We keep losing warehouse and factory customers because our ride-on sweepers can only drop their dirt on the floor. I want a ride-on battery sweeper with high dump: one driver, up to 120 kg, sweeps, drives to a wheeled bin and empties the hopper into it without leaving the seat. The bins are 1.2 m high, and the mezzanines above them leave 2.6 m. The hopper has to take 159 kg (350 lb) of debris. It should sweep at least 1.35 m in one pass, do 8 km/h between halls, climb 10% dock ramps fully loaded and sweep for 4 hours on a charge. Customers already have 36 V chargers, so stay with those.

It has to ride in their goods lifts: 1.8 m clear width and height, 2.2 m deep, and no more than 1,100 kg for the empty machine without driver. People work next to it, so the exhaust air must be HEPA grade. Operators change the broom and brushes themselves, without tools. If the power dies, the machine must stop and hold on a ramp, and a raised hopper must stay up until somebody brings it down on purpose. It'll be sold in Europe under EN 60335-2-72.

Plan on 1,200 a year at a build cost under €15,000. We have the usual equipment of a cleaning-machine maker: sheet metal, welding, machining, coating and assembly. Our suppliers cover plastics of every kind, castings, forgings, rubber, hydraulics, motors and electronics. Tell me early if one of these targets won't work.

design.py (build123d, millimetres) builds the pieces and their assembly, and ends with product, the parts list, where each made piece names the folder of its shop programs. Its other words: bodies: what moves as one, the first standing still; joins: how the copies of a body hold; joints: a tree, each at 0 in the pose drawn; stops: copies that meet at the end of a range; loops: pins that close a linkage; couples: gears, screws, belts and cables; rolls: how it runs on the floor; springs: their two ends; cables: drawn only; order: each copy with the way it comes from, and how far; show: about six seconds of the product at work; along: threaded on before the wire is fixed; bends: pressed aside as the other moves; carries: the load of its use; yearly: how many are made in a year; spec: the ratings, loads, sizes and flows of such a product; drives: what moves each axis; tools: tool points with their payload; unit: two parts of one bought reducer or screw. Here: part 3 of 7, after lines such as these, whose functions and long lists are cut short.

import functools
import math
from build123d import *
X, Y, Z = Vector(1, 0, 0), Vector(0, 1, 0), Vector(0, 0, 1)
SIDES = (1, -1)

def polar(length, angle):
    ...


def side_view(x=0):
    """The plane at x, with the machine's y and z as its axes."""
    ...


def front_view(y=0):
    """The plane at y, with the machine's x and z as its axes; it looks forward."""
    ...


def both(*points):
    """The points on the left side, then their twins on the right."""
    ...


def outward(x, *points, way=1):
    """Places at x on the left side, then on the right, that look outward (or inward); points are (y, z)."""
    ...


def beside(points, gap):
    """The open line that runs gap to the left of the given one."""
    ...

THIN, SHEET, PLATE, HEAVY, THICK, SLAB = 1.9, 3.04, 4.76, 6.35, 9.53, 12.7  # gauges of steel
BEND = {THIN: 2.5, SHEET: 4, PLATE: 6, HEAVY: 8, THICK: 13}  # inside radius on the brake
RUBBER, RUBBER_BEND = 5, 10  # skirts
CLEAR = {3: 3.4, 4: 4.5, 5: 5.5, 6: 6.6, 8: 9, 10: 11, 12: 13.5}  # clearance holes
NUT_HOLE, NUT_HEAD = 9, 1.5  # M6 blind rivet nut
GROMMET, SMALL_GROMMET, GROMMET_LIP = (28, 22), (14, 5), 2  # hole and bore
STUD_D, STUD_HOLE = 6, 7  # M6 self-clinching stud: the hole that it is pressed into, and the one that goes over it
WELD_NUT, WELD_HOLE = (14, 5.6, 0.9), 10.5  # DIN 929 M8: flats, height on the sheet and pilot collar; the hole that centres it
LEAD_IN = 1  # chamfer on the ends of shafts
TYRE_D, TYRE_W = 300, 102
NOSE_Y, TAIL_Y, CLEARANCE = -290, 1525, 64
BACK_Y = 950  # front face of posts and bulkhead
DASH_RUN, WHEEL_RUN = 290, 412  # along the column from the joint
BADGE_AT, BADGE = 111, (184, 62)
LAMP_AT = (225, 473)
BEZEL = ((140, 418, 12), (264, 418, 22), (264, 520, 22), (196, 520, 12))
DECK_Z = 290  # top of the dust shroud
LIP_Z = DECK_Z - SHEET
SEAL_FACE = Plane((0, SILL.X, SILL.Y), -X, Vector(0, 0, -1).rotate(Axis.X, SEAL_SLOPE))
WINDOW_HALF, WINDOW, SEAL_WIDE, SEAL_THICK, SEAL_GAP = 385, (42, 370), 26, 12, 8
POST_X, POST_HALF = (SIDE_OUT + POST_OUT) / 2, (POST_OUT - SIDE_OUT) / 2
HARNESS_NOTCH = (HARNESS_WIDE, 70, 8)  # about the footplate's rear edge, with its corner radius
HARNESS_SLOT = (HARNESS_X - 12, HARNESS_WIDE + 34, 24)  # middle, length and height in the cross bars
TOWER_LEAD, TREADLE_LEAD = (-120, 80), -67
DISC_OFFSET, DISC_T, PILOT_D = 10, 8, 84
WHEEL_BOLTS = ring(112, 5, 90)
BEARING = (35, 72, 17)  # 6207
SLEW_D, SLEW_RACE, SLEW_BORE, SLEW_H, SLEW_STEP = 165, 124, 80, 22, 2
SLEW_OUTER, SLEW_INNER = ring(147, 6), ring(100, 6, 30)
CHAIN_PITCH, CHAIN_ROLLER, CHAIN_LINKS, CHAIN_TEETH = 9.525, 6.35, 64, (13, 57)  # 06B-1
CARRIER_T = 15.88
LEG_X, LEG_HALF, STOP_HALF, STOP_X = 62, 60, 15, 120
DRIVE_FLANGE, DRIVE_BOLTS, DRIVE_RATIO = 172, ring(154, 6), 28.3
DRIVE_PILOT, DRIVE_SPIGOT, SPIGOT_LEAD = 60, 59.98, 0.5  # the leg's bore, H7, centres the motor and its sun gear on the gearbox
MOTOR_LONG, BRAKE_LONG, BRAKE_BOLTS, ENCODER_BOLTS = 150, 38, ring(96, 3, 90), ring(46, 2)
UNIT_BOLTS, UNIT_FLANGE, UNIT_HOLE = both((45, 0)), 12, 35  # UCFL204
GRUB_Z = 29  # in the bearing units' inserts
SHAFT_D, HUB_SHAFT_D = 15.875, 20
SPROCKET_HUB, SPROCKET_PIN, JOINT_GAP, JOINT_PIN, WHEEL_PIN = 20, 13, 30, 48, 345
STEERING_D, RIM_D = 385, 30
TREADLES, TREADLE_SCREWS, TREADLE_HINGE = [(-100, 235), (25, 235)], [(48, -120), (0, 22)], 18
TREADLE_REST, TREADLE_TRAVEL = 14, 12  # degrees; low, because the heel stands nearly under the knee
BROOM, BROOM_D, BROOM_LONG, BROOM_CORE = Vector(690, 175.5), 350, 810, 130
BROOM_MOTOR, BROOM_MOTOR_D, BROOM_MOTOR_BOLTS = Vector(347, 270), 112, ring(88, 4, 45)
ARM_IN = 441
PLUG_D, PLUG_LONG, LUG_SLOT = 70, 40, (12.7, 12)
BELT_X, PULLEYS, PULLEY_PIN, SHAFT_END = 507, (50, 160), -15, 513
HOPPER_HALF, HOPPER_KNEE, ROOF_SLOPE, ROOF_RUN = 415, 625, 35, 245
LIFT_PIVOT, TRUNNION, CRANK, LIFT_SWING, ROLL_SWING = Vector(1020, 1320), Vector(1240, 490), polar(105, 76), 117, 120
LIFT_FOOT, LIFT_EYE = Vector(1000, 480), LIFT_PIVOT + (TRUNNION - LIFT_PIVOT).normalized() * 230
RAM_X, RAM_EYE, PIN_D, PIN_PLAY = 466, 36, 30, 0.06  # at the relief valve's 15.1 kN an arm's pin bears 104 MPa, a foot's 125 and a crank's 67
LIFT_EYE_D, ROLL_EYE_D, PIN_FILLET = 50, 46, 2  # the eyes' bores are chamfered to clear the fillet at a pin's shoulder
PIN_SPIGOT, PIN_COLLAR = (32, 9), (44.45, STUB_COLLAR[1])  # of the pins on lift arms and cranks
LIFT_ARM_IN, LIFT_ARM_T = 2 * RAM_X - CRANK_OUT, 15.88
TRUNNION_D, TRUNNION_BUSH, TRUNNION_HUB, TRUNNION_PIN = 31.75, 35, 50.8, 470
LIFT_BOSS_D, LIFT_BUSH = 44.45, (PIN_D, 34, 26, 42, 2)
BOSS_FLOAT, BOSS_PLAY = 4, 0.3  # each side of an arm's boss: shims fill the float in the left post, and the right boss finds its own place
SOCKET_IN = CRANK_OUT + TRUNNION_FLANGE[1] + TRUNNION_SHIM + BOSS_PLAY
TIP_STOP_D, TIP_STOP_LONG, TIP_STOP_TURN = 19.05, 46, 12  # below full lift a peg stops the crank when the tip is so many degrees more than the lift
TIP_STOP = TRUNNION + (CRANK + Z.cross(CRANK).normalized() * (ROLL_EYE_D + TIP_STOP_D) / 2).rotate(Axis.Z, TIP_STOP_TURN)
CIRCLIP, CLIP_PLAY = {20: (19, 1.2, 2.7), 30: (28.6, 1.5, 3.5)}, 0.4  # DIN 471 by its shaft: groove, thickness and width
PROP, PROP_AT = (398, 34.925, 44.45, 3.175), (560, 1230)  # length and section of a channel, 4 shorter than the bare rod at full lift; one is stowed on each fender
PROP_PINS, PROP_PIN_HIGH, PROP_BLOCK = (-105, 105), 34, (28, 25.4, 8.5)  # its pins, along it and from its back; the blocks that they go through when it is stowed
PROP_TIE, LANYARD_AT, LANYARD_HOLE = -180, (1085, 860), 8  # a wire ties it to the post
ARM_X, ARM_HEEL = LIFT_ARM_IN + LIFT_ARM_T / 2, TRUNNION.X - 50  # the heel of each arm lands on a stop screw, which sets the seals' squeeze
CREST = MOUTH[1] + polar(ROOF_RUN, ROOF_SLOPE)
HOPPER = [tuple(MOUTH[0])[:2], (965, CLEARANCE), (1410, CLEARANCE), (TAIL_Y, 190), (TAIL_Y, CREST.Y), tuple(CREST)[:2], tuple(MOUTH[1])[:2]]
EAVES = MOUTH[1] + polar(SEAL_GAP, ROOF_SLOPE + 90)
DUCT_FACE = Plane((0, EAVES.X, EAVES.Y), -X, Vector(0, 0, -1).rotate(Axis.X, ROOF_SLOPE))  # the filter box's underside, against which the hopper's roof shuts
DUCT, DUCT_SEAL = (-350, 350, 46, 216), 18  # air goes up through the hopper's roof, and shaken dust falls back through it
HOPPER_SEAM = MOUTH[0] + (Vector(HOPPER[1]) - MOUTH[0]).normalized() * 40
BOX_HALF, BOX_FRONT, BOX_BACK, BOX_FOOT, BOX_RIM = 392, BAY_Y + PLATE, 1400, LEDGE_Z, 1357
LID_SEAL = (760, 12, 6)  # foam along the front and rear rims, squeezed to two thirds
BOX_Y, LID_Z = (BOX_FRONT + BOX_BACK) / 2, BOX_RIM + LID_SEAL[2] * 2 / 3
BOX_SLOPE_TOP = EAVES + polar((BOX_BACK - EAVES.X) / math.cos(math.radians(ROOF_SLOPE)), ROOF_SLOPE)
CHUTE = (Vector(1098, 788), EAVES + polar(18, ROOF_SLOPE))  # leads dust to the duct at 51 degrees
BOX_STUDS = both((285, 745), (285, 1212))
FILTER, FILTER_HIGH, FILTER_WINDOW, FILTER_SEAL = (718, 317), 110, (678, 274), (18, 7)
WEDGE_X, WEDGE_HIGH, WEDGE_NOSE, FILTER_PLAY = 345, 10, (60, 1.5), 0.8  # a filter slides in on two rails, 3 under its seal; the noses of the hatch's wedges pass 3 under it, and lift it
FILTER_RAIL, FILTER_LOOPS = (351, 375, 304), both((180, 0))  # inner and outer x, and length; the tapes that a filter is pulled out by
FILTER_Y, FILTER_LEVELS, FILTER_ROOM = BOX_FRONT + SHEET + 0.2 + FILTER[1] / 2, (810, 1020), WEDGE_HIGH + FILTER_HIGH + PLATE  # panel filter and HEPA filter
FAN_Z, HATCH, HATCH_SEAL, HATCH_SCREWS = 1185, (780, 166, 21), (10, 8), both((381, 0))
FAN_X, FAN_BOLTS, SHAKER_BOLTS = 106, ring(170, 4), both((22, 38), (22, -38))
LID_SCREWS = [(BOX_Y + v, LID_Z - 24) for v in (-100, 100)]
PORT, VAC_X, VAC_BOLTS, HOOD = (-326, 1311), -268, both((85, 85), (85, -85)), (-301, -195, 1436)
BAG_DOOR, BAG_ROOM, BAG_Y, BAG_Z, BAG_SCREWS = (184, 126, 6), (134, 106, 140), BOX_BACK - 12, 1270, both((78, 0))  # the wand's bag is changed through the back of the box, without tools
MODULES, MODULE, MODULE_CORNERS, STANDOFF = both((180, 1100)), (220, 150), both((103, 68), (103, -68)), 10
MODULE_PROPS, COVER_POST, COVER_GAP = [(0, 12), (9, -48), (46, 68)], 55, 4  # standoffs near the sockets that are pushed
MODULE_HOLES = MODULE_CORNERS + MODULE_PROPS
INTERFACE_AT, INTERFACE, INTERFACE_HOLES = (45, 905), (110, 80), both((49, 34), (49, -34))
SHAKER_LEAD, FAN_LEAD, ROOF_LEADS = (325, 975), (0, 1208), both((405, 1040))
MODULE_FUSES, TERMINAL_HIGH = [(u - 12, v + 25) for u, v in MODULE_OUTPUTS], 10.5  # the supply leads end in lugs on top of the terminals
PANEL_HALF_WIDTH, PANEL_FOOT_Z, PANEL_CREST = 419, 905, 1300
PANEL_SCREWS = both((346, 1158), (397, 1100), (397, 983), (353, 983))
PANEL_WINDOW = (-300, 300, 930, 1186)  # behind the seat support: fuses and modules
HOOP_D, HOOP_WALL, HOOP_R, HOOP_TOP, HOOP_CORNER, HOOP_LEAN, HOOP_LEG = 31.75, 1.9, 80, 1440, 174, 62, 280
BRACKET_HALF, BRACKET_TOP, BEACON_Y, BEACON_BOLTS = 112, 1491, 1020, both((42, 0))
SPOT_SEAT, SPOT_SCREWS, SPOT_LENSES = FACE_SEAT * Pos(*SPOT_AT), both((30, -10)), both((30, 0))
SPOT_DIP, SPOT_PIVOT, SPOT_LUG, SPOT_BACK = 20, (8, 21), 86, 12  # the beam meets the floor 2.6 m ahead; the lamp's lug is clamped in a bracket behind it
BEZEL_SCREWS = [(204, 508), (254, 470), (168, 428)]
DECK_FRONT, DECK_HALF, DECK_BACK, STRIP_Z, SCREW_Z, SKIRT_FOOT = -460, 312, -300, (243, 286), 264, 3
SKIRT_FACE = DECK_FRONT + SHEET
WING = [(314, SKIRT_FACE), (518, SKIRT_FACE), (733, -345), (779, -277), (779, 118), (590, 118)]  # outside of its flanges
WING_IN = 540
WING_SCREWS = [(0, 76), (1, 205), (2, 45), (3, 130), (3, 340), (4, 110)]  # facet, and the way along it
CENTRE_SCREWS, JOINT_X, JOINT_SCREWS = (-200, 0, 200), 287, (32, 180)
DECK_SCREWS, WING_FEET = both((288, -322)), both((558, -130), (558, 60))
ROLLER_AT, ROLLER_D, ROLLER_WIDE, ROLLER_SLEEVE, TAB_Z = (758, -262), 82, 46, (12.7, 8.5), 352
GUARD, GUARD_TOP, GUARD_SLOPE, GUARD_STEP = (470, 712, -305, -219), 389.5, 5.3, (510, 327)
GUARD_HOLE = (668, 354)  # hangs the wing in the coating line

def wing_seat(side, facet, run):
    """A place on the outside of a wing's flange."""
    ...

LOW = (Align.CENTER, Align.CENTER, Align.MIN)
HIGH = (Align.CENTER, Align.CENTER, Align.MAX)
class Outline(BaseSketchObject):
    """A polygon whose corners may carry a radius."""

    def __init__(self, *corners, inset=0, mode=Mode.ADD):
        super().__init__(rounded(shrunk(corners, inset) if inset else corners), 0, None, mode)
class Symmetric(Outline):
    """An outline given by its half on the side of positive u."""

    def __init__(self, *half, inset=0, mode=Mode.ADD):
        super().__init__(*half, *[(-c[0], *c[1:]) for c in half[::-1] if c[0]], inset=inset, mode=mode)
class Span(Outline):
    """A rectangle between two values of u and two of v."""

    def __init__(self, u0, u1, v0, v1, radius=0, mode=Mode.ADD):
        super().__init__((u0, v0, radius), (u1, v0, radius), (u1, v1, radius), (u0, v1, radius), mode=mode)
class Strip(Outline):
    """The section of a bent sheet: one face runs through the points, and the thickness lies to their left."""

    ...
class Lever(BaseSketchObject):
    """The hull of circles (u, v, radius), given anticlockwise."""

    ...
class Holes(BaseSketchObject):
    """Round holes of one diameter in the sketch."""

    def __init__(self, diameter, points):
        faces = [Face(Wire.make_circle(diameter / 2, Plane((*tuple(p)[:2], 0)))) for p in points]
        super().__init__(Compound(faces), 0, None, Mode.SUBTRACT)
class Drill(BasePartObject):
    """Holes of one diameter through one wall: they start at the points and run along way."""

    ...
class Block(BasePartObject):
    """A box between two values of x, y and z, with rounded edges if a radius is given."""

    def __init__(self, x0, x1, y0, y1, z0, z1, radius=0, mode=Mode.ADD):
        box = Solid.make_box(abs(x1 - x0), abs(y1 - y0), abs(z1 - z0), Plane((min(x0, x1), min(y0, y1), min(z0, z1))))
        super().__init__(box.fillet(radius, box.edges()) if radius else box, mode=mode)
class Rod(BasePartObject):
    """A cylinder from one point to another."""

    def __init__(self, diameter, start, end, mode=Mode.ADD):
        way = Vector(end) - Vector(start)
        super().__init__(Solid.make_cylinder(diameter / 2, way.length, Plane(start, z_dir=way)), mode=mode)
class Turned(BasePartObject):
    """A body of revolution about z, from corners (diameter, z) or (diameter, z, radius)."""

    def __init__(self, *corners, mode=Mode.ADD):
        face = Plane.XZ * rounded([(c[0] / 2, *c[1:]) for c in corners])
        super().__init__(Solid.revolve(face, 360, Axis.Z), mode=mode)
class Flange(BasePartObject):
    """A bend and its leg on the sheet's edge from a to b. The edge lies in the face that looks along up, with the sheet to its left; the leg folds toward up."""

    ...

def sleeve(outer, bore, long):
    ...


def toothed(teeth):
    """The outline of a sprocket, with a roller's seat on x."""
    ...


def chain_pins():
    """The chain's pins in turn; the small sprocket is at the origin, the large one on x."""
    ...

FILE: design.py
def make_lift_arm():
    tip, eye = TRUNNION - LIFT_PIVOT, LIFT_EYE - LIFT_PIVOT
    with BuildPart() as arm:
        with BuildSketch(side_view()):
            Lever((0, 0, 34), (eye.X, eye.Y, 43))
            Lever((eye.X, eye.Y, 43), (tip.X, tip.Y, 42))
            Span(ARM_HEEL - LIFT_PIVOT.X, tip.X, tip.Y - 40, tip.Y + 50, 5)
            Holes(LIFT_BOSS_D + 0.2, [(0, 0)])
            Holes(PIN_SPIGOT[0] + 0.2, [eye])
            Holes(TIP_STOP_D + 0.2, [TIP_STOP - LIFT_PIVOT])
            Holes(TRUNNION_HUB + 0.2, [tip])
        extrude(amount=LIFT_ARM_T / 2, both=True)
    return arm.part


def make_lift_arm_boss():
    return sleeve(LIFT_BOSS_D, LIFT_BUSH[1], 2 * (POST_HALF - HEAVY - BOSS_FLOAT - BOSS_PLAY - LIFT_BUSH[4]))

def make_tip_stop():
    with BuildPart() as peg:
        Cylinder(TIP_STOP_D / 2, TIP_STOP_LONG, align=LOW)
        chamfer(peg.edges().filter_by(GeomType.CIRCLE), LEAD_IN)
    return peg.part


def make_trunnion_socket():
    with BuildPart() as socket:
        add(sleeve(TRUNNION_HUB, TRUNNION_D + 0.1, LIFT_ARM_IN + LIFT_ARM_T + 8 - SOCKET_IN))
        Drill(10, [(TRUNNION_HUB / 2, 0, TRUNNION_PIN - SOCKET_IN)], -X, TRUNNION_HUB)
    return socket.part


def make_trunnion_shaft():
    half = LIFT_ARM_IN + LIFT_ARM_T + 8
    with BuildPart() as shaft:
        Rod(TRUNNION_D, (-half, 0, 0), (half, 0, 0))
        chamfer(shaft.edges().filter_by(GeomType.CIRCLE), LEAD_IN)
        Drill(10, [(side * TRUNNION_PIN, TRUNNION_D / 2, 0) for side in SIDES], -Y, TRUNNION_D)
    return shaft.part


def make_hopper_prop():
    """Secures the raised hopper for service. At full lift one goes over each lift cylinder's rod, from beside the machine, and is pinned there; the hopper isn't lowered onto them."""
    long, wide, high, wall = PROP
    with BuildPart() as prop:
        with BuildSketch(side_view()):
            Span(-wide / 2, wide / 2, 0, high)
            Span(wall - wide / 2, wide / 2 - wall, wall, high, mode=Mode.SUBTRACT)
        extrude(amount=long / 2, both=True)
        Drill(8, [(u, wide / 2, PROP_PIN_HIGH) for u in PROP_PINS], -Y, wide)
        Drill(5, [(PROP_TIE, 0, 0)], Z, wall)
    return prop.part


def make_prop_block():
    """The stowed prop lies over two of these. They are welded on the fender with the prop pinned to them, so that the holes agree."""
    long, side, hole = PROP_BLOCK
    with BuildPart() as block:
        Box(long, side, side)
        Drill(hole, [(long / 2, 0, PROP[2] - PROP_PIN_HIGH - side / 2)], -X, long)
    return block.part


def make_hopper_hub():
    return sleeve(TRUNNION_HUB, TRUNNION_BUSH, 45)


def make_hopper_crank():
    with BuildPart() as crank:
        with BuildSketch(side_view()):
            Lever((0, 0, 39), (CRANK.X, CRANK.Y, 31))
            Holes(TRUNNION_HUB + 0.2, [(0, 0)])
            Holes(PIN_SPIGOT[0] + 0.2, [CRANK])
        extrude(amount=SLAB / 2, both=True)
    return crank.part


def make_hopper_side():
    with BuildPart() as side:
        with BuildSketch(side_view()):
            Outline(*[(*p, 0 if p == HOPPER[4] else BEND[SHEET] + SHEET) for p in HOPPER])
            Holes(TRUNNION_HUB + 0.2, [TRUNNION])
        extrude(amount=SHEET / 2, both=True)
    return side.part


def make_hopper_pan():
    with BuildPart() as pan:
        with BuildSketch(side_view()):
            Strip(SHEET, HOPPER_SEAM, *HOPPER[1:5])
        extrude(amount=HOPPER_HALF - SHEET, both=True)
    return pan.part


def make_hopper_roof():
    with BuildPart() as roof:
        with BuildSketch(side_view()):
            Strip(SHEET, (TAIL_Y - SHEET, CREST.Y), *HOPPER[5:], HOPPER[0], HOPPER_SEAM)
        extrude(amount=HOPPER_HALF - SHEET, both=True)
        with BuildSketch(SEAL_FACE.offset(SEAL_GAP)):
            Span(-WINDOW_HALF, WINDOW_HALF, *WINDOW, 15)
        extrude(amount=SHEET, mode=Mode.SUBTRACT)
        with BuildSketch(DUCT_FACE.offset(SEAL_GAP)):
            Span(*DUCT, 15)
        extrude(amount=SHEET, mode=Mode.SUBTRACT)
    return roof.part


def gasket(u0, u1, v0, v1, wide, thick):
    """A frame of foam round that opening."""
    with BuildPart() as frame:
        with BuildSketch():
            Span(u0 - wide, u1 + wide, v0 - wide, v1 + wide, 4)
            Span(u0, u1, v0, v1, 4, mode=Mode.SUBTRACT)
        extrude(amount=thick)
    return frame.part


def make_hopper_seal():
    """Drawn free; the hopper squeezes it from 12 to 8."""
    return gasket(-WINDOW_HALF, WINDOW_HALF, *WINDOW, SEAL_WIDE, SEAL_THICK)


# ---------------------------------------------------------------- filter box


def make_duct_seal():
    """Drawn free; the hopper's roof squeezes it from 12 to 8."""
    return gasket(*DUCT, DUCT_SEAL, SEAL_THICK)


def make_filter_box():
    with BuildPart() as box:
        with BuildSketch(Plane.XY.offset(BOX_FOOT)):
            Strip(SHEET, (-BOX_HALF, BOX_BACK), (-BOX_HALF, BOX_FRONT), (BOX_HALF, BOX_FRONT), (BOX_HALF, BOX_BACK))
        extrude(amount=BOX_RIM - BOX_FOOT)
        with BuildSketch(side_view()):  # the hopper's roof lies under this slope
            Outline(tuple(EAVES)[:2], (BOX_BACK, EAVES.Y), tuple(BOX_SLOPE_TOP)[:2])
        extrude(amount=BOX_HALF, both=True, mode=Mode.SUBTRACT)
        Drill(GROMMET[0], [(FAN_LEAD[0], BOX_FRONT, FAN_LEAD[1])], Y, SHEET)
        Drill(SMALL_GROMMET[0], [(SHAKER_LEAD[0], BOX_FRONT, SHAKER_LEAD[1])], Y, SHEET)
        Drill(STUD_D, [(x, BOX_FRONT, z) for x, z in BOX_STUDS], Y, SHEET)
        Drill(38.3, [(PORT[0], BOX_FRONT, PORT[1])], Y, SHEET)
        Drill(CLEAR[8], [(BOX_HALF, *p) for p in LID_SCREWS], -X, 2 * BOX_HALF)
    return box.part


def make_filter_box_back():
    """Dust chute, underside and back of the box."""
    opening, sill = FILTER[0] / 2 + FILTER_PLAY, WEDGE_X - HEAVY
    with BuildPart() as back:
        with BuildSketch(side_view()):
            Strip(SHEET, (CHUTE[0].X, FILTER_LEVELS[0] - SHEET), *CHUTE, BOX_SLOPE_TOP, (BOX_BACK, BOX_RIM))
        extrude(amount=BOX_HALF - SHEET, both=True)
        with BuildSketch(DUCT_FACE):
            Span(*DUCT, 15)
        extrude(amount=-SHEET, mode=Mode.SUBTRACT)
        with BuildSketch(front_view(BOX_BACK)):
            for z in FILTER_LEVELS:  # the filters slide in here, over a sill as high as their rails
                Symmetric((sill, z + PLATE), (sill, z - 0.3), (opening, z - 0.3), (opening, z + FILTER_ROOM))
                with Locations(*[(x, z + FILTER_ROOM / 2) for x, _ in HATCH_SCREWS]):
                    Circle(WELD_HOLE / 2)
            with Locations((FAN_X, FAN_Z + 80)):  # the fan's exhaust
                with GridLocations(130, 22, 3, 6):
                    SlotOverall(110, 9)
            with Locations((VAC_X, BAG_Z)):  # for the door of the wand's bag
                RectangleRounded(BAG_DOOR[0] + 8, BAG_DOOR[1] + 8, 14)
        extrude(amount=SHEET, mode=Mode.SUBTRACT)
    return back.part


def tier():
    """The outline of a plate that is welded tight across the filter box."""
    half, deep = BOX_HALF - SHEET, (BOX_BACK - BOX_FRONT) / 2 - SHEET
    Symmetric((half, -deep, BEND[SHEET] + 0.2), (half, deep))


def make_filter_shelf():
    with BuildPart() as shelf:
        with BuildSketch():
            tier()
            RectangleRounded(*FILTER_WINDOW, 15, mode=Mode.SUBTRACT)
        extrude(amount=-SHEET)
    return shelf.part


def make_filter_rail():
    """Lies on a shelf, and holds the loose filter's frame above the wedge's nose."""
    inner, outer, long = FILTER_RAIL
    with BuildPart() as rail:
        with BuildSketch():
            RectangleRounded(outer - inner, long, 3)
        extrude(amount=PLATE)
    return rail.part


def make_filter_guide():
    """Stands on a rail beside the filter."""
    with BuildPart() as guide:
        with BuildSketch(side_view()):
            Symmetric((FILTER_WINDOW[1] / 2, 0), (FILTER_WINDOW[1] / 2, 2 * WEDGE_HIGH + 5, 6))
        extrude(amount=SHEET / 2, both=True)
    return guide.part


def make_shaker_frame():
    """The shaker stands on the bridge between the windows."""
    with BuildPart() as frame:
        with BuildSketch():
            tier()
            for side in SIDES:
                Span(side * 55, side * FILTER_WINDOW[0] / 2, -FILTER_WINDOW[1] / 2, FILTER_WINDOW[1] / 2, 15, mode=Mode.SUBTRACT)
            Holes(STUD_D, SHAKER_BOLTS)
        extrude(amount=-SHEET)
    return frame.part


def make_shaker_bar():
    """Welded under the bridge, it passes the shaking on to the pleats."""
    with BuildPart() as bar:
        with BuildSketch():
            SlotOverall(FILTER_WINDOW[0] - 20, 30)
        extrude(amount=-PLATE)
    return bar.part


def make_fan_plate():
    with BuildPart() as plate:
        with BuildSketch():
            tier()
            Holes(60, [(FAN_X, 0)])
            Holes(STUD_D, [(FAN_X + u, v) for u, v in FAN_BOLTS])
        extrude(amount=-SHEET)
    return plate.part


def make_filter_seal():
    """Soft EPDM foam, so that the wedges slide by hand: 5 kPa when squeezed from 7 to 4.76 on the filter's frame."""
    return gasket(*[way * size / 2 for size in FILTER_WINDOW for way in (-1, 1)], *FILTER_SEAL)


def make_filter_hatch():
    long, high, flange = HATCH
    with BuildPart() as hatch:
        with BuildSketch(side_view()):
            Strip(SHEET, (-high / 2, flange), (-high / 2, 0), (high / 2, 0), (high / 2, flange))
        extrude(amount=long / 2, both=True)
        Drill(CLEAR[8], [(*p, 0) for p in HATCH_SCREWS], Z, SHEET)
    return hatch.part


def make_filter_wedge():
    """Welded to a hatch at y = 0, it runs in under the filter's frame and lifts it onto its seal."""
    long, (run, tip) = FILTER[1] - 5, WEDGE_NOSE
    with BuildPart() as wedge:
        with BuildSketch(side_view()):
            Outline((0, 0), (0, WEDGE_HIGH), (run - long, WEDGE_HIGH, 100), (-long, tip), (-long, 0))
        extrude(amount=HEAVY / 2, both=True)
    return wedge.part


def make_hatch_seal():
    """Squeezed from 8 to 5.6, where the hatch meets the weld nuts; its middle bar holds the filter forward."""
    half, high, (wide, thick) = FILTER[0] / 2 + FILTER_PLAY, FILTER_ROOM / 2 + FILTER_PLAY, HATCH_SEAL
    with BuildPart() as seal:
        with BuildSketch():
            Span(-half - wide, half + wide, -high - wide, high + wide, 4)
            for side in SIDES:
                Span(side * wide, side * half, -high, high, 4, mode=Mode.SUBTRACT)
        extrude(amount=thick)
    return seal.part


def make_shaker_weight():
    with BuildPart() as weight:
        with BuildSketch():
            Lever((0, 0, 12), (0, -12, 17))
            Holes(8, [(0, 0)])
        extrude(amount=SLAB)
        Drill(4, [(0, 12, SLAB / 2)], -Y, 10)
    return weight.part


def make_box_lid():
    edge = BOX_HALF - SHEET - 0.3 - BEND[SHEET] - SHEET
    with BuildPart() as lid:
        with BuildSketch(Plane.XY.offset(LID_Z)):
            Span(-BOX_HALF, BOX_HALF, BOX_FRONT, BOX_BACK, 6)
            with Locations(*both((BOX_HALF, BOX_Y))):
                Rectangle(2 * (BOX_HALF - edge), 266, mode=Mode.SUBTRACT)
            Holes(CLEAR[6], [(VAC_X + u, BOX_Y + v) for u, v in VAC_BOLTS])
            Holes(70, [((HOOD[0] + HOOD[1]) / 2, BOX_Y)])
        extrude(amount=SHEET)
        for side in SIDES:
            Flange((side * edge, BOX_Y + side * 130, LID_Z), (side * edge, BOX_Y - side * 130, LID_Z), -Z, SHEET, 34)
        Drill(WELD_HOLE, [(BOX_HALF, *p) for p in LID_SCREWS], -X, 2 * BOX_HALF)
    return lid.part


def make_lid_seal():
    """Drawn free, from the lid's underside down."""
    with BuildPart() as strip:
        with BuildSketch():
            RectangleRounded(*LID_SEAL[:2], 2)
        extrude(amount=-LID_SEAL[2])
    return strip.part


def make_exhaust_hood():
    edge, (left, right, top) = BEND[THIN] + THIN, HOOD
    front, foot = BOX_Y - 65, LID_Z + SHEET
    with BuildPart() as hood:
        with BuildSketch(front_view(BOX_Y + 65)):
            Strip(THIN, (right, foot), (right, top), (left, top), (left, foot))
        extrude(amount=130 - edge)
        Flange((right - edge - 0.5, front + edge, top - THIN), (left + edge + 0.5, front + edge, top - THIN), -Z, THIN, top - edge - foot)
    return hood.part


# ---------------------------------------------------------------- bodywork


def make_back_panel():
    with BuildPart() as panel:
        with BuildSketch(front_view()):
            Symmetric((PANEL_HALF_WIDTH, PANEL_FOOT_Z, 25), (PANEL_HALF_WIDTH, PANEL_CREST - 40, 120), (0, PANEL_CREST + 18, 1800))
            Holes(CLEAR[8], PANEL_SCREWS)
            Span(*PANEL_WINDOW, 30, mode=Mode.SUBTRACT)
        extrude(amount=SHEET)
    return panel.part


def make_hoop():
    foot = Vector(HOOP_CORNER, 0) + polar(HOOP_LEG, -HOOP_LEAN)
    with BuildPart() as hoop:
        with BuildLine(Plane.XZ) as path:
            FilletPolyline((-foot.X, foot.Y), (-HOOP_CORNER, 0), (HOOP_CORNER, 0), (foot.X, foot.Y), radius=HOOP_R)
        with BuildSketch(Plane(path.line @ 0, z_dir=path.line % 0)):
            Circle(HOOP_D / 2)
            Circle(HOOP_D / 2 - HOOP_WALL, mode=Mode.SUBTRACT)
        sweep()
    return hoop.part


def make_beacon_bracket():
    with BuildPart() as bracket:
        with BuildSketch(side_view()):
            Strip(SHEET, (BEACON_Y + 65, BRACKET_TOP), (BACK_Y - SHEET, BRACKET_TOP), (BACK_Y - SHEET, HOOP_TOP - 2))
        extrude(amount=BRACKET_HALF, both=True)
        Drill(CLEAR[6], [(u, BEACON_Y, BRACKET_TOP) for u, _ in BEACON_BOLTS], -Z, SHEET)
        Drill(SMALL_GROMMET[0], [(0, BEACON_Y, BRACKET_TOP)], -Z, SHEET)
    return bracket.part


def make_lamp_bezel():
    """Drawn for the left side; turned over, it serves the right."""
    with BuildPart() as bezel:
        with BuildSketch():
            Outline(*BEZEL)
            Holes(25, [LAMP_AT])
            Holes(2.6, BEZEL_SCREWS)
            with Locations((190, 443), (190, 462)):
                SlotOverall(34, 3, mode=Mode.SUBTRACT)
            with Locations((234, 443), (234, 500)):
                SlotOverall(36, 3, mode=Mode.SUBTRACT)
        extrude(amount=THIN / 2, both=True)
    return bezel.part


def make_badge():
    with BuildPart() as badge:
        with BuildSketch():
            Ellipse(BADGE[0] / 2 + 4, BADGE[1] / 2)
            Holes(2.6, both((BADGE[0] / 2 - 4, 0)))
        extrude(amount=3)
    return badge.part


def make_spot_bracket():
    """Two screws draw its ears onto the spotlight's lug, and so keep the aim."""
    (v, high), half, low = SPOT_PIVOT, SPOT_LUG / 2 + SHEET, SPOT_SCREWS[0][1] - 10
    with BuildPart() as bracket:
        with BuildSketch(front_view(v + 10)):
            Strip(SHEET, (-half, high + 10), (-half, NUT_HEAD), (half, NUT_HEAD), (half, high + 10))
        extrude(amount=v + 10 - low)
        with BuildSketch(side_view()):
            Outline((low, 0), (v - 2, 0), (v - 2, 10), (v + 9, 13, 6), (v + 9, high + 9, 8), (v - 5, high + 9, 9), (low, 12))
            Holes(CLEAR[6], [SPOT_PIVOT])
        extrude(amount=half + 1, both=True, mode=Mode.INTERSECT)
        Drill(CLEAR[6], [(*p, NUT_HEAD) for p in SPOT_SCREWS], Z, SHEET)
    return bracket.part


# ---------------------------------------------------------------- dust shroud


def make_centre_deck():
    zone = BEND[SHEET] + SHEET + 0.5
    with BuildPart() as deck:
        with BuildSketch(side_view()):
            Strip(SHEET, (DECK_BACK, DECK_Z), (DECK_FRONT, DECK_Z), (DECK_FRONT, STRIP_Z[0]))
        extrude(amount=DECK_HALF, both=True)
        Block(-248, 248, DECK_FRONT - 1, DECK_FRONT + zone, DECK_Z - zone, DECK_Z + 1, mode=Mode.SUBTRACT)
        Drill(CLEAR[8], [(x, DECK_FRONT, SCREW_Z) for x in CENTRE_SCREWS], Y, SHEET)
        Drill(CLEAR[8], [(*p, DECK_Z) for p in DECK_SCREWS], -Z, SHEET)
    return deck.part


def wing_holes(drop=0):
    with Locations(*[Pos(0, 0, drop) * wing_seat(1, *screw) for screw in WING_SCREWS]):
        Cylinder(CLEAR[8] / 2, 20, mode=Mode.SUBTRACT)


def wing_deck(side):
    edge = BEND[SHEET] + SHEET
    rim = [Vector(*p, LIP_Z) for p in beside(WING, edge)]
    with BuildPart() as deck:
        with BuildSketch(Plane.XY.offset(LIP_Z)):
            Outline(*[(p.X, p.Y) for p in rim], (WING_IN, rim[-1].Y), (WING_IN, DECK_BACK, 8), (rim[0].X, DECK_BACK))
            Holes(CLEAR[8], [*WING_FEET[:2], ROLLER_AT])
        extrude(amount=SHEET)
        for k, (a, b) in enumerate(zip(rim, rim[1:])):
            way = (b - a).normalized()
            Flange(b - way * 4, a + way * (4 if k else 0), -Z, SHEET, DECK_Z - edge - STRIP_Z[0])
        wing_holes()
        if side < 0:
            mirror(about=Plane.YZ, mode=Mode.REPLACE)
    return deck.part


def make_left_wing():
    return wing_deck(1)


def make_right_wing():
    return wing_deck(-1)


def roller_arm(side):
    (inner, outer, front, rear), edge = GUARD, BEND[SHEET] + SHEET
    top = Plane((inner, 0, GUARD_TOP), X.rotate(Axis.Y, GUARD_SLOPE), Z.rotate(Axis.Y, GUARD_SLOPE)).offset(-SHEET)
    at, long = lambda u, v: top.from_local_coords((u, v)), outer - inner
    with BuildPart() as arm:
        with BuildSketch(top):
            Span(0, long, front + edge, rear - edge)
        extrude(amount=SHEET)
        Flange(at(long, front + edge), at(0, front + edge), -top.z_dir, SHEET, 100)
        Flange(at(WING_IN + 14 - inner, rear - edge), at(long, rear - edge), -top.z_dir, SHEET, 100)
        Block(400, 800, front - 1, rear + 1, 200, DECK_Z, mode=Mode.SUBTRACT)
        Block(400, GUARD_STEP[0], front - 1, rear + 1, 200, GUARD_STEP[1], mode=Mode.SUBTRACT)
        Drill(6, [(GUARD_HOLE[0], front, GUARD_HOLE[1])], Y, SHEET)
        if side < 0:
            mirror(about=Plane.YZ, mode=Mode.REPLACE)
    return arm.part


def make_left_roller_arm():
    return roller_arm(1)


def make_right_roller_arm():
    return roller_arm(-1)


def make_roller_tab():
    half = (GUARD[3] - GUARD[2]) / 2 - SHEET
    with BuildPart() as tab:
        with BuildSketch():
            Outline((-100, -half), (-44, -half), (18, -18, 14), (18, 18, 14), (-44, half), (-100, half))
            Holes(CLEAR[8], [(0, 0)])
        extrude(amount=PLATE)
    return tab.part


def make_roller_sleeve():
    return make_tube(*ROLLER_SLEEVE, TAB_Z - DECK_Z)


def make_centre_skirt():
    with BuildPart() as skirt:
        with BuildSketch(front_view()):
            Span(2 - DECK_HALF, DECK_HALF - 2, SKIRT_FOOT, 282)
            Holes(CLEAR[8], [(x, SCREW_Z) for x in CENTRE_SCREWS] + both(*[(JOINT_X, z) for z in JOINT_SCREWS]))
        extrude(amount=-RUBBER)
    return skirt.part


def wing_skirt(side):
    with BuildPart() as skirt:
        with BuildSketch(Plane.XY.offset(SKIRT_FOOT)):
            Strip(RUBBER, *WING[:0:-1], (JOINT_X - 14, SKIRT_FACE), radius=RUBBER_BEND)
        extrude(amount=DECK_Z - SKIRT_FOOT)
        Block(0, WING[0][0] - 1, DECK_FRONT - 10, DECK_FRONT + 10, STRIP_Z[0] - 2, DECK_Z + 1, mode=Mode.SUBTRACT)
        Drill(CLEAR[8], [(JOINT_X, SKIRT_FACE, z) for z in JOINT_SCREWS], -Y, RUBBER)
        wing_holes()
        if side < 0:
            mirror(about=Plane.YZ, mode=Mode.REPLACE)
    return skirt.part


def make_left_skirt():
    return wing_skirt(1)


def make_right_skirt():
    return wing_skirt(-1)


def clamp_strip(first, last):
    """Lies on the wing's skirt between those corners; turned over, it serves the other side."""
    line = [Vector(p) for p in beside(WING, -RUBBER)[first:last + 1]]
    line[0] += (line[1] - line[0]).normalized() * 7
    line[-1] += (line[-2] - line[-1]).normalized() * 7
    with BuildPart() as strip:
        with BuildSketch():
            Strip(SHEET, *line[::-1])
        extrude(amount=SCREW_Z - STRIP_Z[0], both=True)
        wing_holes(-SCREW_Z)
    return strip.part


def make_front_clamp_strip():
    return clamp_strip(0, 2)


def make_side_clamp_strip():
    return clamp_strip(2, 5)


def make_backing_strip():
    with BuildPart() as strip:
        with BuildSketch():
            RectangleRounded(2 * DECK_HALF - 20, 30, 3)
            Holes(CLEAR[8], [(x, 0) for x in CENTRE_SCREWS])
        extrude(amount=SHEET)
    return strip.part


def make_joint_strip():
    low, high = JOINT_SCREWS
    with BuildPart() as strip:
        with BuildSketch():
            Span(-12, 12, low - 18, high + 18, 5)
            Holes(CLEAR[8], [(0, z) for z in JOINT_SCREWS])
        extrude(amount=SHEET)
    return strip.part

# ---------------------------------------------------------------- circuit boards


def bare_board(size, holes, pegs=()):
    with BuildPart() as board:
        with BuildSketch():
            Rectangle(*size)
            Holes(4.3, holes)
            if pegs:  # of the fuse holders
                Holes(2.4, pegs)
        extrude(amount=1.6)
    return board.part


def make_power_module():
    return bare_board(MODULE, MODULE_HOLES, MODULE_FUSES)


def make_module_cover():
    """Keeps falling dust and wash water off a module; the leads leave by its open underside. z = 0 is its inner face."""
    (u, v), deep = [size / 2 + COVER_GAP - BEND[THIN] for size in MODULE], STANDOFF + 1.6 + COVER_POST - BEND[THIN] - 0.5
    with BuildPart() as cover:
        with BuildSketch():
            Span(-u, u, -v - BEND[THIN], v)
            Holes(CLEAR[4], MODULE_CORNERS)
        extrude(amount=THIN)
        for a, b in (((u, v - 0.5), (u, -v)), ((-u, -v), (-u, v - 0.5)), ((0.5 - u, v), (u - 0.5, v))):
            Flange(a, b, -Z, THIN, deep)
    return cover.part


def make_interface_board():
    return bare_board(INTERFACE, INTERFACE_HOLES)


# ---------------------------------------------------------------- standard parts

CAP_HEAD = {3: (5.5, 3, 2.5), 4: (7, 4, 3), 5: (8.5, 5, 4), 6: (10, 6, 5), 8: (13, 8, 6), 10: (16, 10, 8)}  # ISO 4762: across, high, key
BUTTON_HEAD = {6: (10.5, 3.3, 4), 8: (14, 4.4, 5)}  # ISO 7380
HEX_HEAD = {6: (10, 4), 8: (13, 5.3), 10: (16, 6.4), 12: (18, 7.5)}  # ISO 4017
HEX_NUT = {8: (13, 6.8), 10: (16, 8.4)}  # ISO 4032
PAN_HEAD = {2.2: (4.2, 1.8)}
LOCK_NUT = {6: (10, 5.2, 7), 8: (13, 6.8, 9.2), 10: (16, 8.4, 11.4)}  # ISO 7040: flats, thread, height
SHOULDER = {8: (6, 13, 5.5, 4), 10: (8, 16, 7, 5)}  # ISO 7379: thread, head across and high, key


def make_cap_screw(d, long):
    across, high, key = CAP_HEAD[d]
    with BuildPart() as screw:
        Turned((0, -long), (d, -long), (d, 0), (across, 0), (across, high), (0, high))
        with BuildSketch(Plane.XY.offset(high)):
            RegularPolygon(key / 2, 6, major_radius=False)
        extrude(amount=-0.55 * high, mode=Mode.SUBTRACT)
    return screw.part


def make_button_screw(d, long, flange=0):
    across, high, key = BUTTON_HEAD[d]
    rim = [(flange, 0), (flange, 1.3), (across, 1.3)] if flange else [(across, 0)]
    with BuildPart() as screw:
        Turned((0, -long), (d, -long), (d, 0), *rim, (across - 2, high, 0.55 * high), (0, high))
        with BuildSketch(Plane.XY.offset(high)):
            RegularPolygon(key / 2, 6, major_radius=False)
        extrude(amount=-0.6 * high, mode=Mode.SUBTRACT)
    return screw.part


def make_hex_bolt(d, long, flange=0):
    flats, high = HEX_HEAD[d]
    with BuildPart() as bolt:
        with BuildSketch():
            RegularPolygon(flats / 2, 6, major_radius=False)
        extrude(amount=high + 2 * bool(flange))
        if flange:
            Turned((0, 0), (flange, 0), (flange, 1.1), (flats - 1, 2), (0, 2))
        Cylinder(d / 2, long, align=HIGH)
    return bolt.part


def make_hex_nut(d):
    flats, high = HEX_NUT[d]
    with BuildPart() as nut:
        with BuildSketch():
            RegularPolygon(flats / 2, 6, major_radius=False)
            Holes(d, [(0, 0)])
        extrude(amount=high)
    return nut.part


def make_tapping_screw(d, long):
    across, high = PAN_HEAD[d]
    with BuildPart() as screw:
        Turned((0, -long), (d, -long), (d, 0), (across, 0), (across, high, 1), (0, high))
    return screw.part


def make_shoulder_screw(d, grip, long):
    """Without its neck and chamfers."""
    thread, across, high, key = SHOULDER[d]
    with BuildPart() as screw:
        Turned((0, -grip - long), (thread, -grip - long), (thread, -grip), (d - 0.03, -grip), (d - 0.03, 0), (across, 0), (across, high), (0, high))
        with BuildSketch(Plane.XY.offset(high)):
            RegularPolygon(key / 2, 6, major_radius=False)
        extrude(amount=-0.55 * high, mode=Mode.SUBTRACT)
    return screw.part


def make_set_screw(d, long):
    with BuildPart() as screw:
        Cylinder(d / 2, long, align=HIGH)
    return screw.part


def make_lock_nut(d):
    flats, thread, high = LOCK_NUT[d]
    with BuildPart() as nut:
        with BuildSketch():
            RegularPolygon(flats / 2, 6, major_radius=False)
        extrude(amount=thread)
        Turned((0, thread), (0.94 * flats, thread), (0.94 * flats, 0.9 * high), (0.8 * flats, high), (0, high))
        Cylinder(d / 2, high, align=LOW, mode=Mode.SUBTRACT)
    return nut.part


def make_weld_nut():
    with BuildPart() as nut:
        with BuildSketch():
            RegularPolygon(WELD_NUT[0] / 2, 6, major_radius=False, rotation=30)
            Holes(8, [(0, 0)])
        extrude(amount=WELD_NUT[1])
        add(make_tube(WELD_HOLE - 0.1, 8, WELD_NUT[2], -WELD_NUT[2]))
    return nut.part


def make_clinch_stud(long):
    """z = 0 is the sheet's far face, in which its head lies flush; without that head."""
    with BuildPart() as stud:
        Turned((0, 0), (STUD_D, 0), (STUD_D, long - 0.6), (STUD_D - 1.2, long), (0, long))
    return stud.part


def make_rivet_nut():
    with BuildPart() as nut:
        Turned((6, -16.5), (8.9, -16.5), (8.9, 0), (13, 0), (13, NUT_HEAD), (7.2, NUT_HEAD), (7.2, -10), (6, -10))
    return nut.part


def make_grommet(size, panel):
    (hole, bore), lip = size, GROMMET_LIP
    with BuildPart() as grommet:
        Turned((bore, -panel - lip), (hole - 1, -panel - lip), (hole + 1.6, -panel), (hole, -panel), (hole, 0), (hole + 6, 0), (hole + 6, lip), (bore, lip))
    return grommet.part


def make_slot_liner():
    """Lines the harness's slot in the cross bar."""
    with BuildPart() as liner:
        for grow, start, long in ((6, 0, GROMMET_LIP), (0, -THICK, THICK), (1.4, -THICK - GROMMET_LIP, GROMMET_LIP)):
            with BuildSketch(Plane.XY.offset(start)):
                SlotOverall(HARNESS_SLOT[1] + grow, HARNESS_SLOT[2] + grow)
                SlotOverall(HARNESS_SLOT[1] - 6, HARNESS_SLOT[2] - 6, mode=Mode.SUBTRACT)
            extrude(amount=long)
    return liner.part


def make_edge_trim():
    """Covers the edge of the harness's notch in the footplate."""
    wide, long, corner = HARNESS_NOTCH
    with BuildPart() as trim:
        for grow, start, high in ((3, 0, 1.4), (0, -HEAVY, HEAVY), (0.7, -HEAVY - GROMMET_LIP, GROMMET_LIP)):
            with BuildSketch(Plane.XY.offset(start)):
                RectangleRounded(wide + 2 * grow, long + 2 * grow, corner + grow)
                RectangleRounded(wide - 3, long - 3, corner - 1.5, mode=Mode.SUBTRACT)
            extrude(amount=high)
        split(bisect_by=Plane.XZ, keep=Keep.TOP)
    return trim.part


def make_standoff(d, flats, long, stud):
    with BuildPart() as post:
        with BuildSketch():
            RegularPolygon(flats / 2, 6, major_radius=False)
        extrude(amount=long)
        Cylinder(d / 2, stud, align=HIGH)
        Drill(d, [(0, 0, long)], -Z, min(2 * d, long - 3))
    return post.part


def make_tube(outer, bore, long, start=0):
    """A plain ring or sleeve."""
    with BuildPart() as tube:
        Turned((bore, start), (outer, start), (outer, start + long), (bore, start + long))
    return tube.part


def make_spring_pin(d, long):
    return make_tube(d, 0.6 * d, long, -long / 2)


def make_detent_pin(grip):
    """Without its sprung ball and its ring, and at the hole's size."""
    with BuildPart() as pin:
        Turned((0, -grip - 8.5), (7, -grip - 8.5), (8, -grip - 7.5), (8, 0), (12, 0), (12, 2.5), (0, 2.5))
        Block(-2, 2, -4.5, 4.5, 2, 11.5)
        Drill(2.8, [(2, 0, 8.6)], -X, 4)
    return pin.part


def make_circlip(size):
    groove, thick, wide = CIRCLIP[size]
    with BuildPart() as clip:
        with BuildSketch():
            with Locations((0, -0.6)):
                Circle(groove / 2 + wide - 0.6)
            with Locations(*both((3.6, groove / 2 + wide - 1))):
                Circle(2.4)
            Circle(groove / 2, mode=Mode.SUBTRACT)
            Span(-1.2, 1.2, 0, size, mode=Mode.SUBTRACT)
        extrude(amount=thick)
    return clip.part


def make_bush(bore, outer, long, flange, thick):
    """z = 0 is the face on which its flange seats."""
    with BuildPart() as bush:
        Turned((bore + 0.06, thick - long), (outer - 1, thick - long), (outer, thick - long + 0.8), (outer, 0), (flange, 0), (flange, thick), (bore + 1.66, thick), (bore + 0.06, thick - 0.8))
    return bush.part


def make_bearing_unit():
    """UCFL housing with the insert's outer ring."""
    with BuildPart() as unit:
        with BuildSketch():
            Lever((-45, 0, 11.5), (0, 0, 30))
            Lever((45, 0, 11.5), (0, 0, 30))
            Holes(12, UNIT_BOLTS)
        extrude(amount=UNIT_FLANGE)
        Turned((0, UNIT_FLANGE), (56, UNIT_FLANGE), (54, 25.5), (0, 25.5))
        Turned((0, 0), (42, 0), (42, 6.5), (28.3, 6.5), (28.3, 11), (36.1, 11), (36.1, 19), (28.3, 19), (28.3, 23.5), (42, 23.5), (42, 26), (0, 26), mode=Mode.SUBTRACT)
    return unit.part


def make_bearing_insert(bore):
    with BuildPart() as insert:
        Turned((bore, 2.3), (28.2, 2.3), (28.2, 11.05), (36, 11.05), (36, 18.95), (28.2, 18.95), (28.2, 33.3), (bore, 33.3))
        Drill(5, [(0, 15, GRUB_Z)], -Y, 10)
    return insert.part


def race(inner, outer, split_at, z0, z1, outside):
    gap, third = 0.05 if outside else -0.05, (z1 - z0) / 3
    edge, rim = split_at + gap, outer if outside else inner
    Turned((rim, z0), (edge, z0), (edge, z0 + third - gap), (edge + 6, z0 + third - gap), (edge + 6, z1 - third + gap), (edge, z1 - third + gap), (edge, z1), (rim, z1))


def make_wheel_bearing(outside):
    with BuildPart() as bearing:
        race(BEARING[0], BEARING[1], 50, 0, BEARING[2], outside)
    return bearing.part

def make_slewing_outer():
    with BuildPart() as bearing:
        race(SLEW_BORE, SLEW_D, SLEW_RACE, SLEW_STEP, SLEW_H, True)
        Turned((SLEW_RACE + 2, SLEW_H), (SLEW_D, SLEW_H), (SLEW_D, SLEW_H + SLEW_STEP), (SLEW_RACE + 2, SLEW_H + SLEW_STEP))
        Drill(8, [(*p, SLEW_STEP) for p in SLEW_OUTER], Z, SLEW_H)
    return bearing.part


def make_slewing_inner():
    with BuildPart() as bearing:
        race(SLEW_BORE, SLEW_D, SLEW_RACE, SLEW_STEP, SLEW_H, False)
        Turned((SLEW_BORE, 0), (SLEW_RACE - 2, 0), (SLEW_RACE - 2, SLEW_STEP), (SLEW_BORE, SLEW_STEP))
        Drill(8, [(*p, 0) for p in SLEW_INNER], Z, SLEW_H)
    return bearing.part


# ---------------------------------------------------------------- bought units: running gear

MOTOR_FACE = LEG_X + CARRIER_T
BRAKE_FACE = MOTOR_FACE + MOTOR_LONG
ENCODER_FACE = BRAKE_FACE + BRAKE_LONG


def make_tyre():
    half = TYRE_W / 2
    with BuildPart() as tyre:
        Turned((216, -half), (TYRE_D, -half, 14), (TYRE_D, half, 14), (216, half))
    return tyre.part


def make_wheel_disc():
    half, face = TYRE_W / 2, DISC_OFFSET + DISC_T
    with BuildPart() as disc:
        Turned((206, -half), (216, -half), (216, half), (206, half), (206, face, 6), (PILOT_D, face), (PILOT_D, DISC_OFFSET), (206, DISC_OFFSET, 6))
        Drill(CLEAR[12], [(*p, DISC_OFFSET) for p in WHEEL_BOLTS], Z, DISC_T)
    return disc.part


def make_gearbox_case():
    with BuildPart() as case:
        Turned((60.1, 6.1), (140, 6.1), (160, 16), (160, 38), (DRIVE_FLANGE, 38), (DRIVE_FLANGE, LEG_X), (DRIVE_SPIGOT, LEG_X), (DRIVE_SPIGOT, LEG_X + 4 - SPIGOT_LEAD), (DRIVE_SPIGOT - 2 * SPIGOT_LEAD, LEG_X + 4), (26, LEG_X + 4), (26, 30.1), (80.1, 30.1), (80.1, 19.9), (60.1, 19.9))
        Drill(8, [(*p, LEG_X) for p in DRIVE_BOLTS], -Z, 21)
    return case.part


def make_gearbox_hub():
    with BuildPart() as hub:
        Turned((0, -24), (PILOT_D - 2.1, -24), (PILOT_D - 0.1, -23), (PILOT_D - 0.1, -DISC_OFFSET), (136, -DISC_OFFSET), (136, 5.5), (60, 5.5), (60, 20), (80, 20), (80, 30), (26, 30), (26, 20), (0, 20))
        Drill(12, [(*p, -DISC_OFFSET) for p in WHEEL_BOLTS], Z, 15.5)
    return hub.part


def make_sun_gear():
    return make_tube(25, 14, 39, 21)


def make_drive_stator():
    face, tail = MOTOR_FACE, BRAKE_FACE
    fins = [corner for z in range(22, 130, 12) for corner in ((128, face + z), (128, face + z + 6), (136, face + z + 6), (136, face + z + 12))][:-1]
    with BuildPart() as stator:
        Turned((20.1, face - 4), (DRIVE_SPIGOT - 2 * SPIGOT_LEAD, face - 4), (DRIVE_SPIGOT, face - 4 + SPIGOT_LEAD), (DRIVE_SPIGOT, face), (DRIVE_FLANGE, face), (DRIVE_FLANGE, face + 10), (136, face + 10), (136, face + 22), *fins, (136, tail), (20.1, tail), (20.1, tail - 20), (82, tail - 20), (82, face + 20), (20.1, face + 20))
        Block(-28, 28, 60, 86, face + 45, face + 110, 4)  # terminal box
        Drill(CLEAR[8], [(*p, face) for p in DRIVE_BOLTS], Z, 10)
        Drill(5, [(*p, tail) for p in BRAKE_BOLTS], -Z, 10)
    return stator.part


def make_drive_rotor():
    with BuildPart() as rotor:
        Turned((0, 35), (14, 35), (14, 60), (20, 60), (20, MOTOR_FACE + 20.1), (81, MOTOR_FACE + 20.1), (81, BRAKE_FACE - 20.1), (20, BRAKE_FACE - 20.1), (20, ENCODER_FACE), (10, ENCODER_FACE), (10, ENCODER_FACE + 10), (0, ENCODER_FACE + 10))
    return rotor.part


def make_parking_brake():
    with BuildPart() as brake:
        Turned((20.4, 0), (110, 0), (110, 12), (84, 12), (84, 16), (110, 16), (110, BRAKE_LONG, 2), (20.4, BRAKE_LONG))
        Drill(CLEAR[5], [(*p, 0) for p in BRAKE_BOLTS], Z, BRAKE_LONG)
        Drill(3, [(*p, BRAKE_LONG) for p in ENCODER_BOLTS], -Z, 8)
    return brake.part


def make_encoder():
    with BuildPart() as encoder:
        Turned((10.4, 0), (54, 0), (54, 3), (38, 3), (38, 15, 2), (0, 15), (0, 11), (10.4, 11))
        Drill(CLEAR[3], [(*p, 0) for p in ENCODER_BOLTS], Z, 3)
    return encoder.part


def make_chain():
    pins = chain_pins()
    with BuildPart() as chain:
        with BuildSketch(Plane.XY.offset(2.86), Plane.XY.offset(-5.36)):
            Polygon(*beside(pins[-1:] + pins + pins[:1], 4.1)[1:-1][::-1], align=None)
            Polygon(*beside(pins[-1:] + pins + pins[:1], -4.1)[1:-1][::-1], align=None, mode=Mode.SUBTRACT)
        extrude(amount=2.5)
        with Locations(*pins):
            Cylinder(CHAIN_ROLLER / 2, 13.5)
    return chain.part


def make_small_sprocket():
    with BuildPart() as sprocket:
        with BuildSketch():
            add(toothed(CHAIN_TEETH[0]), rotation=-90)
        extrude(amount=2.65, both=True)
        Cylinder(14, SPROCKET_HUB, align=HIGH)
        Cylinder(SHAFT_D / 2 + 0.01, 50, mode=Mode.SUBTRACT)
        Drill(5, [(14, 0, -SPROCKET_PIN)], -X, 28)
    return sprocket.part


def make_joint_yoke():
    with BuildPart() as yoke:
        with BuildSketch(side_view(11), side_view(-16)):
            Outline((-7, -28), (7, -28), (7, 7, 6.9), (-7, 7, 6.9))
            Holes(8.05, [(0, 0)])
        extrude(amount=5)
        Turned((SHAFT_D + 0.02, -62), (32, -62), (35, -26), (0, -26), (0, -JOINT_GAP + 0.5), (SHAFT_D + 0.02, -JOINT_GAP + 0.5))
        Drill(5, [(18, 0, -JOINT_PIN)], -X, 36)
    return yoke.part


def make_joint_cross():
    with BuildPart() as cross:
        Sphere(8)
        for way in (X, Y):
            Rod(8, way * -16, way * 16)
            Rod(10, way * -10.9, way * 10.9)
    return cross.part


def make_steering_wheel():
    rim = STEERING_D / 2 - RIM_D / 2
    with BuildPart() as wheel:
        Turned((SHAFT_D + 0.02, WHEEL_PIN - 25), (50, WHEEL_PIN - 25), (50, WHEEL_PIN + 15), (110, WHEEL_PIN + 35), (110, WHEEL_PIN + 55, 12), (0, WHEEL_PIN + 55), (0, WHEEL_PIN + 26), (SHAFT_D + 0.02, WHEEL_PIN + 26))
        low, high, edge = WHEEL_RUN - RIM_D / 2, WHEEL_RUN + RIM_D / 2, RIM_D / 2 - 1
        Turned((2 * rim - RIM_D, low, edge), (STEERING_D, low, edge), (STEERING_D, high, edge), (2 * rim - RIM_D, high, edge))
        for turn in (90, 205, 335):
            with BuildSketch(Plane.XZ.rotated((0, 0, turn))):
                Outline((40, WHEEL_PIN + 32), (rim, WHEEL_RUN - 8), (rim, WHEEL_RUN + 6), (40, WHEEL_PIN + 46))
            extrude(amount=13, both=True)
        Drill(5, [(25, 0, WHEEL_PIN)], -X, 50)
    return wheel.part


def make_treadle_base():
    with BuildPart() as base:
        with BuildSketch():
            Outline((-35, -135), (59, -135, 6), (59, -105, 6), (35, -105), (35, 34), (-35, 34))
        extrude(amount=6)
        for side in SIDES:
            Block(side * 25.2, side * 33, -12, 12, 5, 28)
        Block(-22, 22, -85, -50, 5, TREADLE_HINGE + 50 * math.tan(math.radians(TREADLE_REST - TREADLE_TRAVEL)))  # sensor and return spring
        Drill(8.1, [(35, 0, TREADLE_HINGE)], -X, 70)
        Drill(CLEAR[6], [(*p, 0) for p in TREADLE_SCREWS], Z, 6)
        Drill(18, [(0, TREADLE_LEAD, 0)], Z, 3)  # where its lead leaves
    return base.part


def make_treadle():
    with BuildPart() as treadle:
        Rod(16, X * -25, X * 25)
        Rod(8, X * -33, X * 33)
        with BuildSketch():
            Symmetric((24, 0), (24, -25), (40, -45), (40, -195, 15))
        extrude(amount=8)
    return treadle.part


def make_spring_post():
    with BuildPart() as post:
        Turned((0, -6), (6, -6), (6, 0), (10, 0), (10, 5), (8, 5), (8, 30), (10, 30), (10, 33), (0, 33))
    return post.part


def make_pedal_pad():
    with BuildPart() as pad:
        Turned((0, -9), (8, -9), (8, 0), (40, 0), (40, 46, 6), (0, 46))
    return pad.part


# ---------------------------------------------------------------- bought units: brushes and their drives


def make_broom_core():
    half, (wide, deep) = BROOM_LONG / 2, LUG_SLOT
    with BuildPart() as core:
        Turned((PLUG_D + 0.4, -half), (BROOM_CORE, -half), (BROOM_CORE, half), (PLUG_D + 0.4, half), (PLUG_D + 0.4, half - PLUG_LONG), (BROOM_CORE - 16, half - PLUG_LONG), (BROOM_CORE - 16, PLUG_LONG - half), (PLUG_D + 0.4, PLUG_LONG - half))
        for end in SIDES:
            for side in SIDES:  # two drive lugs at each end
                Block(side * 22, side * 40, 0.2 - wide / 2, wide / 2 - 0.2, end * (half - PLUG_LONG), end * (half - PLUG_LONG + deep - 0.5))
    return core.part


def make_bristle_row():
    """One row of the chevron pattern."""
    root, tip, half = BROOM_CORE / 2, BROOM_D / 2, BROOM_LONG / 2
    with BuildPart() as row:
        for z, turn in ((-half, 0), (-half / 2, 12), (0, 24), (half / 2, 12), (half, 0)):
            with BuildSketch(Plane.XY.offset(z)):
                Outline(*[tuple(polar(r, turn + spread))[:2] for r, spread in ((root + 0.6, -5), (tip, -8), (tip, 8), (root + 0.6, 5))])
        loft(ruled=True)
    return row.part


def make_broom_motor():
    """z = 0 is its face; the shaft points along z."""
    with BuildPart() as motor:
        Turned((0, -235), (BROOM_MOTOR_D - 8, -235, 6), (BROOM_MOTOR_D - 8, -195), (BROOM_MOTOR_D, -195), (BROOM_MOTOR_D, 0), (39.8, 0), (39.8, 3), (16.1, 3), (16.1, -20), (72, -20), (72, -190), (16.1, -190), (16.1, -220), (0, -220))
        Drill(6, [(*p, 0) for p in BROOM_MOTOR_BOLTS], -Z, 14)
    return motor.part


def make_broom_rotor():
    end = SHAFT_END - ARM_IN
    with BuildPart() as rotor:
        Turned((0, -215), (16, -215), (16, -189.9), (71, -189.9), (71, -20.1), (16, -20.1), (16, end), (0, end))
        Drill(6, [(8, 0, BELT_X + PULLEY_PIN - ARM_IN)], -X, 16)
    return rotor.part


def make_pulley(pitch, bore):
    """SPZ, one groove; z = 0 is the belt's middle."""
    rim = [(pitch + 4, -8), (pitch + 4, -4.85), (pitch - 18, -1.2), (pitch - 18, 1.2), (pitch + 4, 4.85), (pitch + 4, 8)]
    web = [(36, -3), (pitch - 28, -3), (pitch - 28, -8), *rim, (pitch - 28, 8), (pitch - 28, 3), (36, 3), (36, 8)] if pitch > 100 else [(36, -8), *rim]
    with BuildPart() as pulley:
        Turned((bore + 0.02, -21), (36, -21), *web, (bore + 0.02, web[-1][1]))
        Drill(6, [(18, 0, PULLEY_PIN)], -X, 36)
    return pulley.part


def make_belt():
    small, large = [(*tuple(at)[:2], pitch / 2) for at, pitch in zip((BROOM_MOTOR, BROOM), PULLEYS)]
    with BuildPart() as belt:
        with BuildSketch(side_view()):
            Lever(*[(u, v, r + 2) for u, v, r in (small, large)])
            Lever(*[(u, v, r - 5) for u, v, r in (small, large)], mode=Mode.SUBTRACT)
        extrude(amount=2.5, both=True)
    return belt.part


def eye(wide, outer, bore):
    Rod(outer, X * -wide / 2, X * wide / 2)
    Drill(bore, [X * wide], -X, 2 * wide)


def chamfer_eye():
    """Both mouths of a hydraulic cylinder's eye."""
    lead = PIN_FILLET + 0.5
    with Locations(*outward(RAM_EYE / 2, (0, 0))):
        Cone(PIN_D / 2, PIN_D / 2 + lead, lead, align=HIGH, mode=Mode.SUBTRACT)
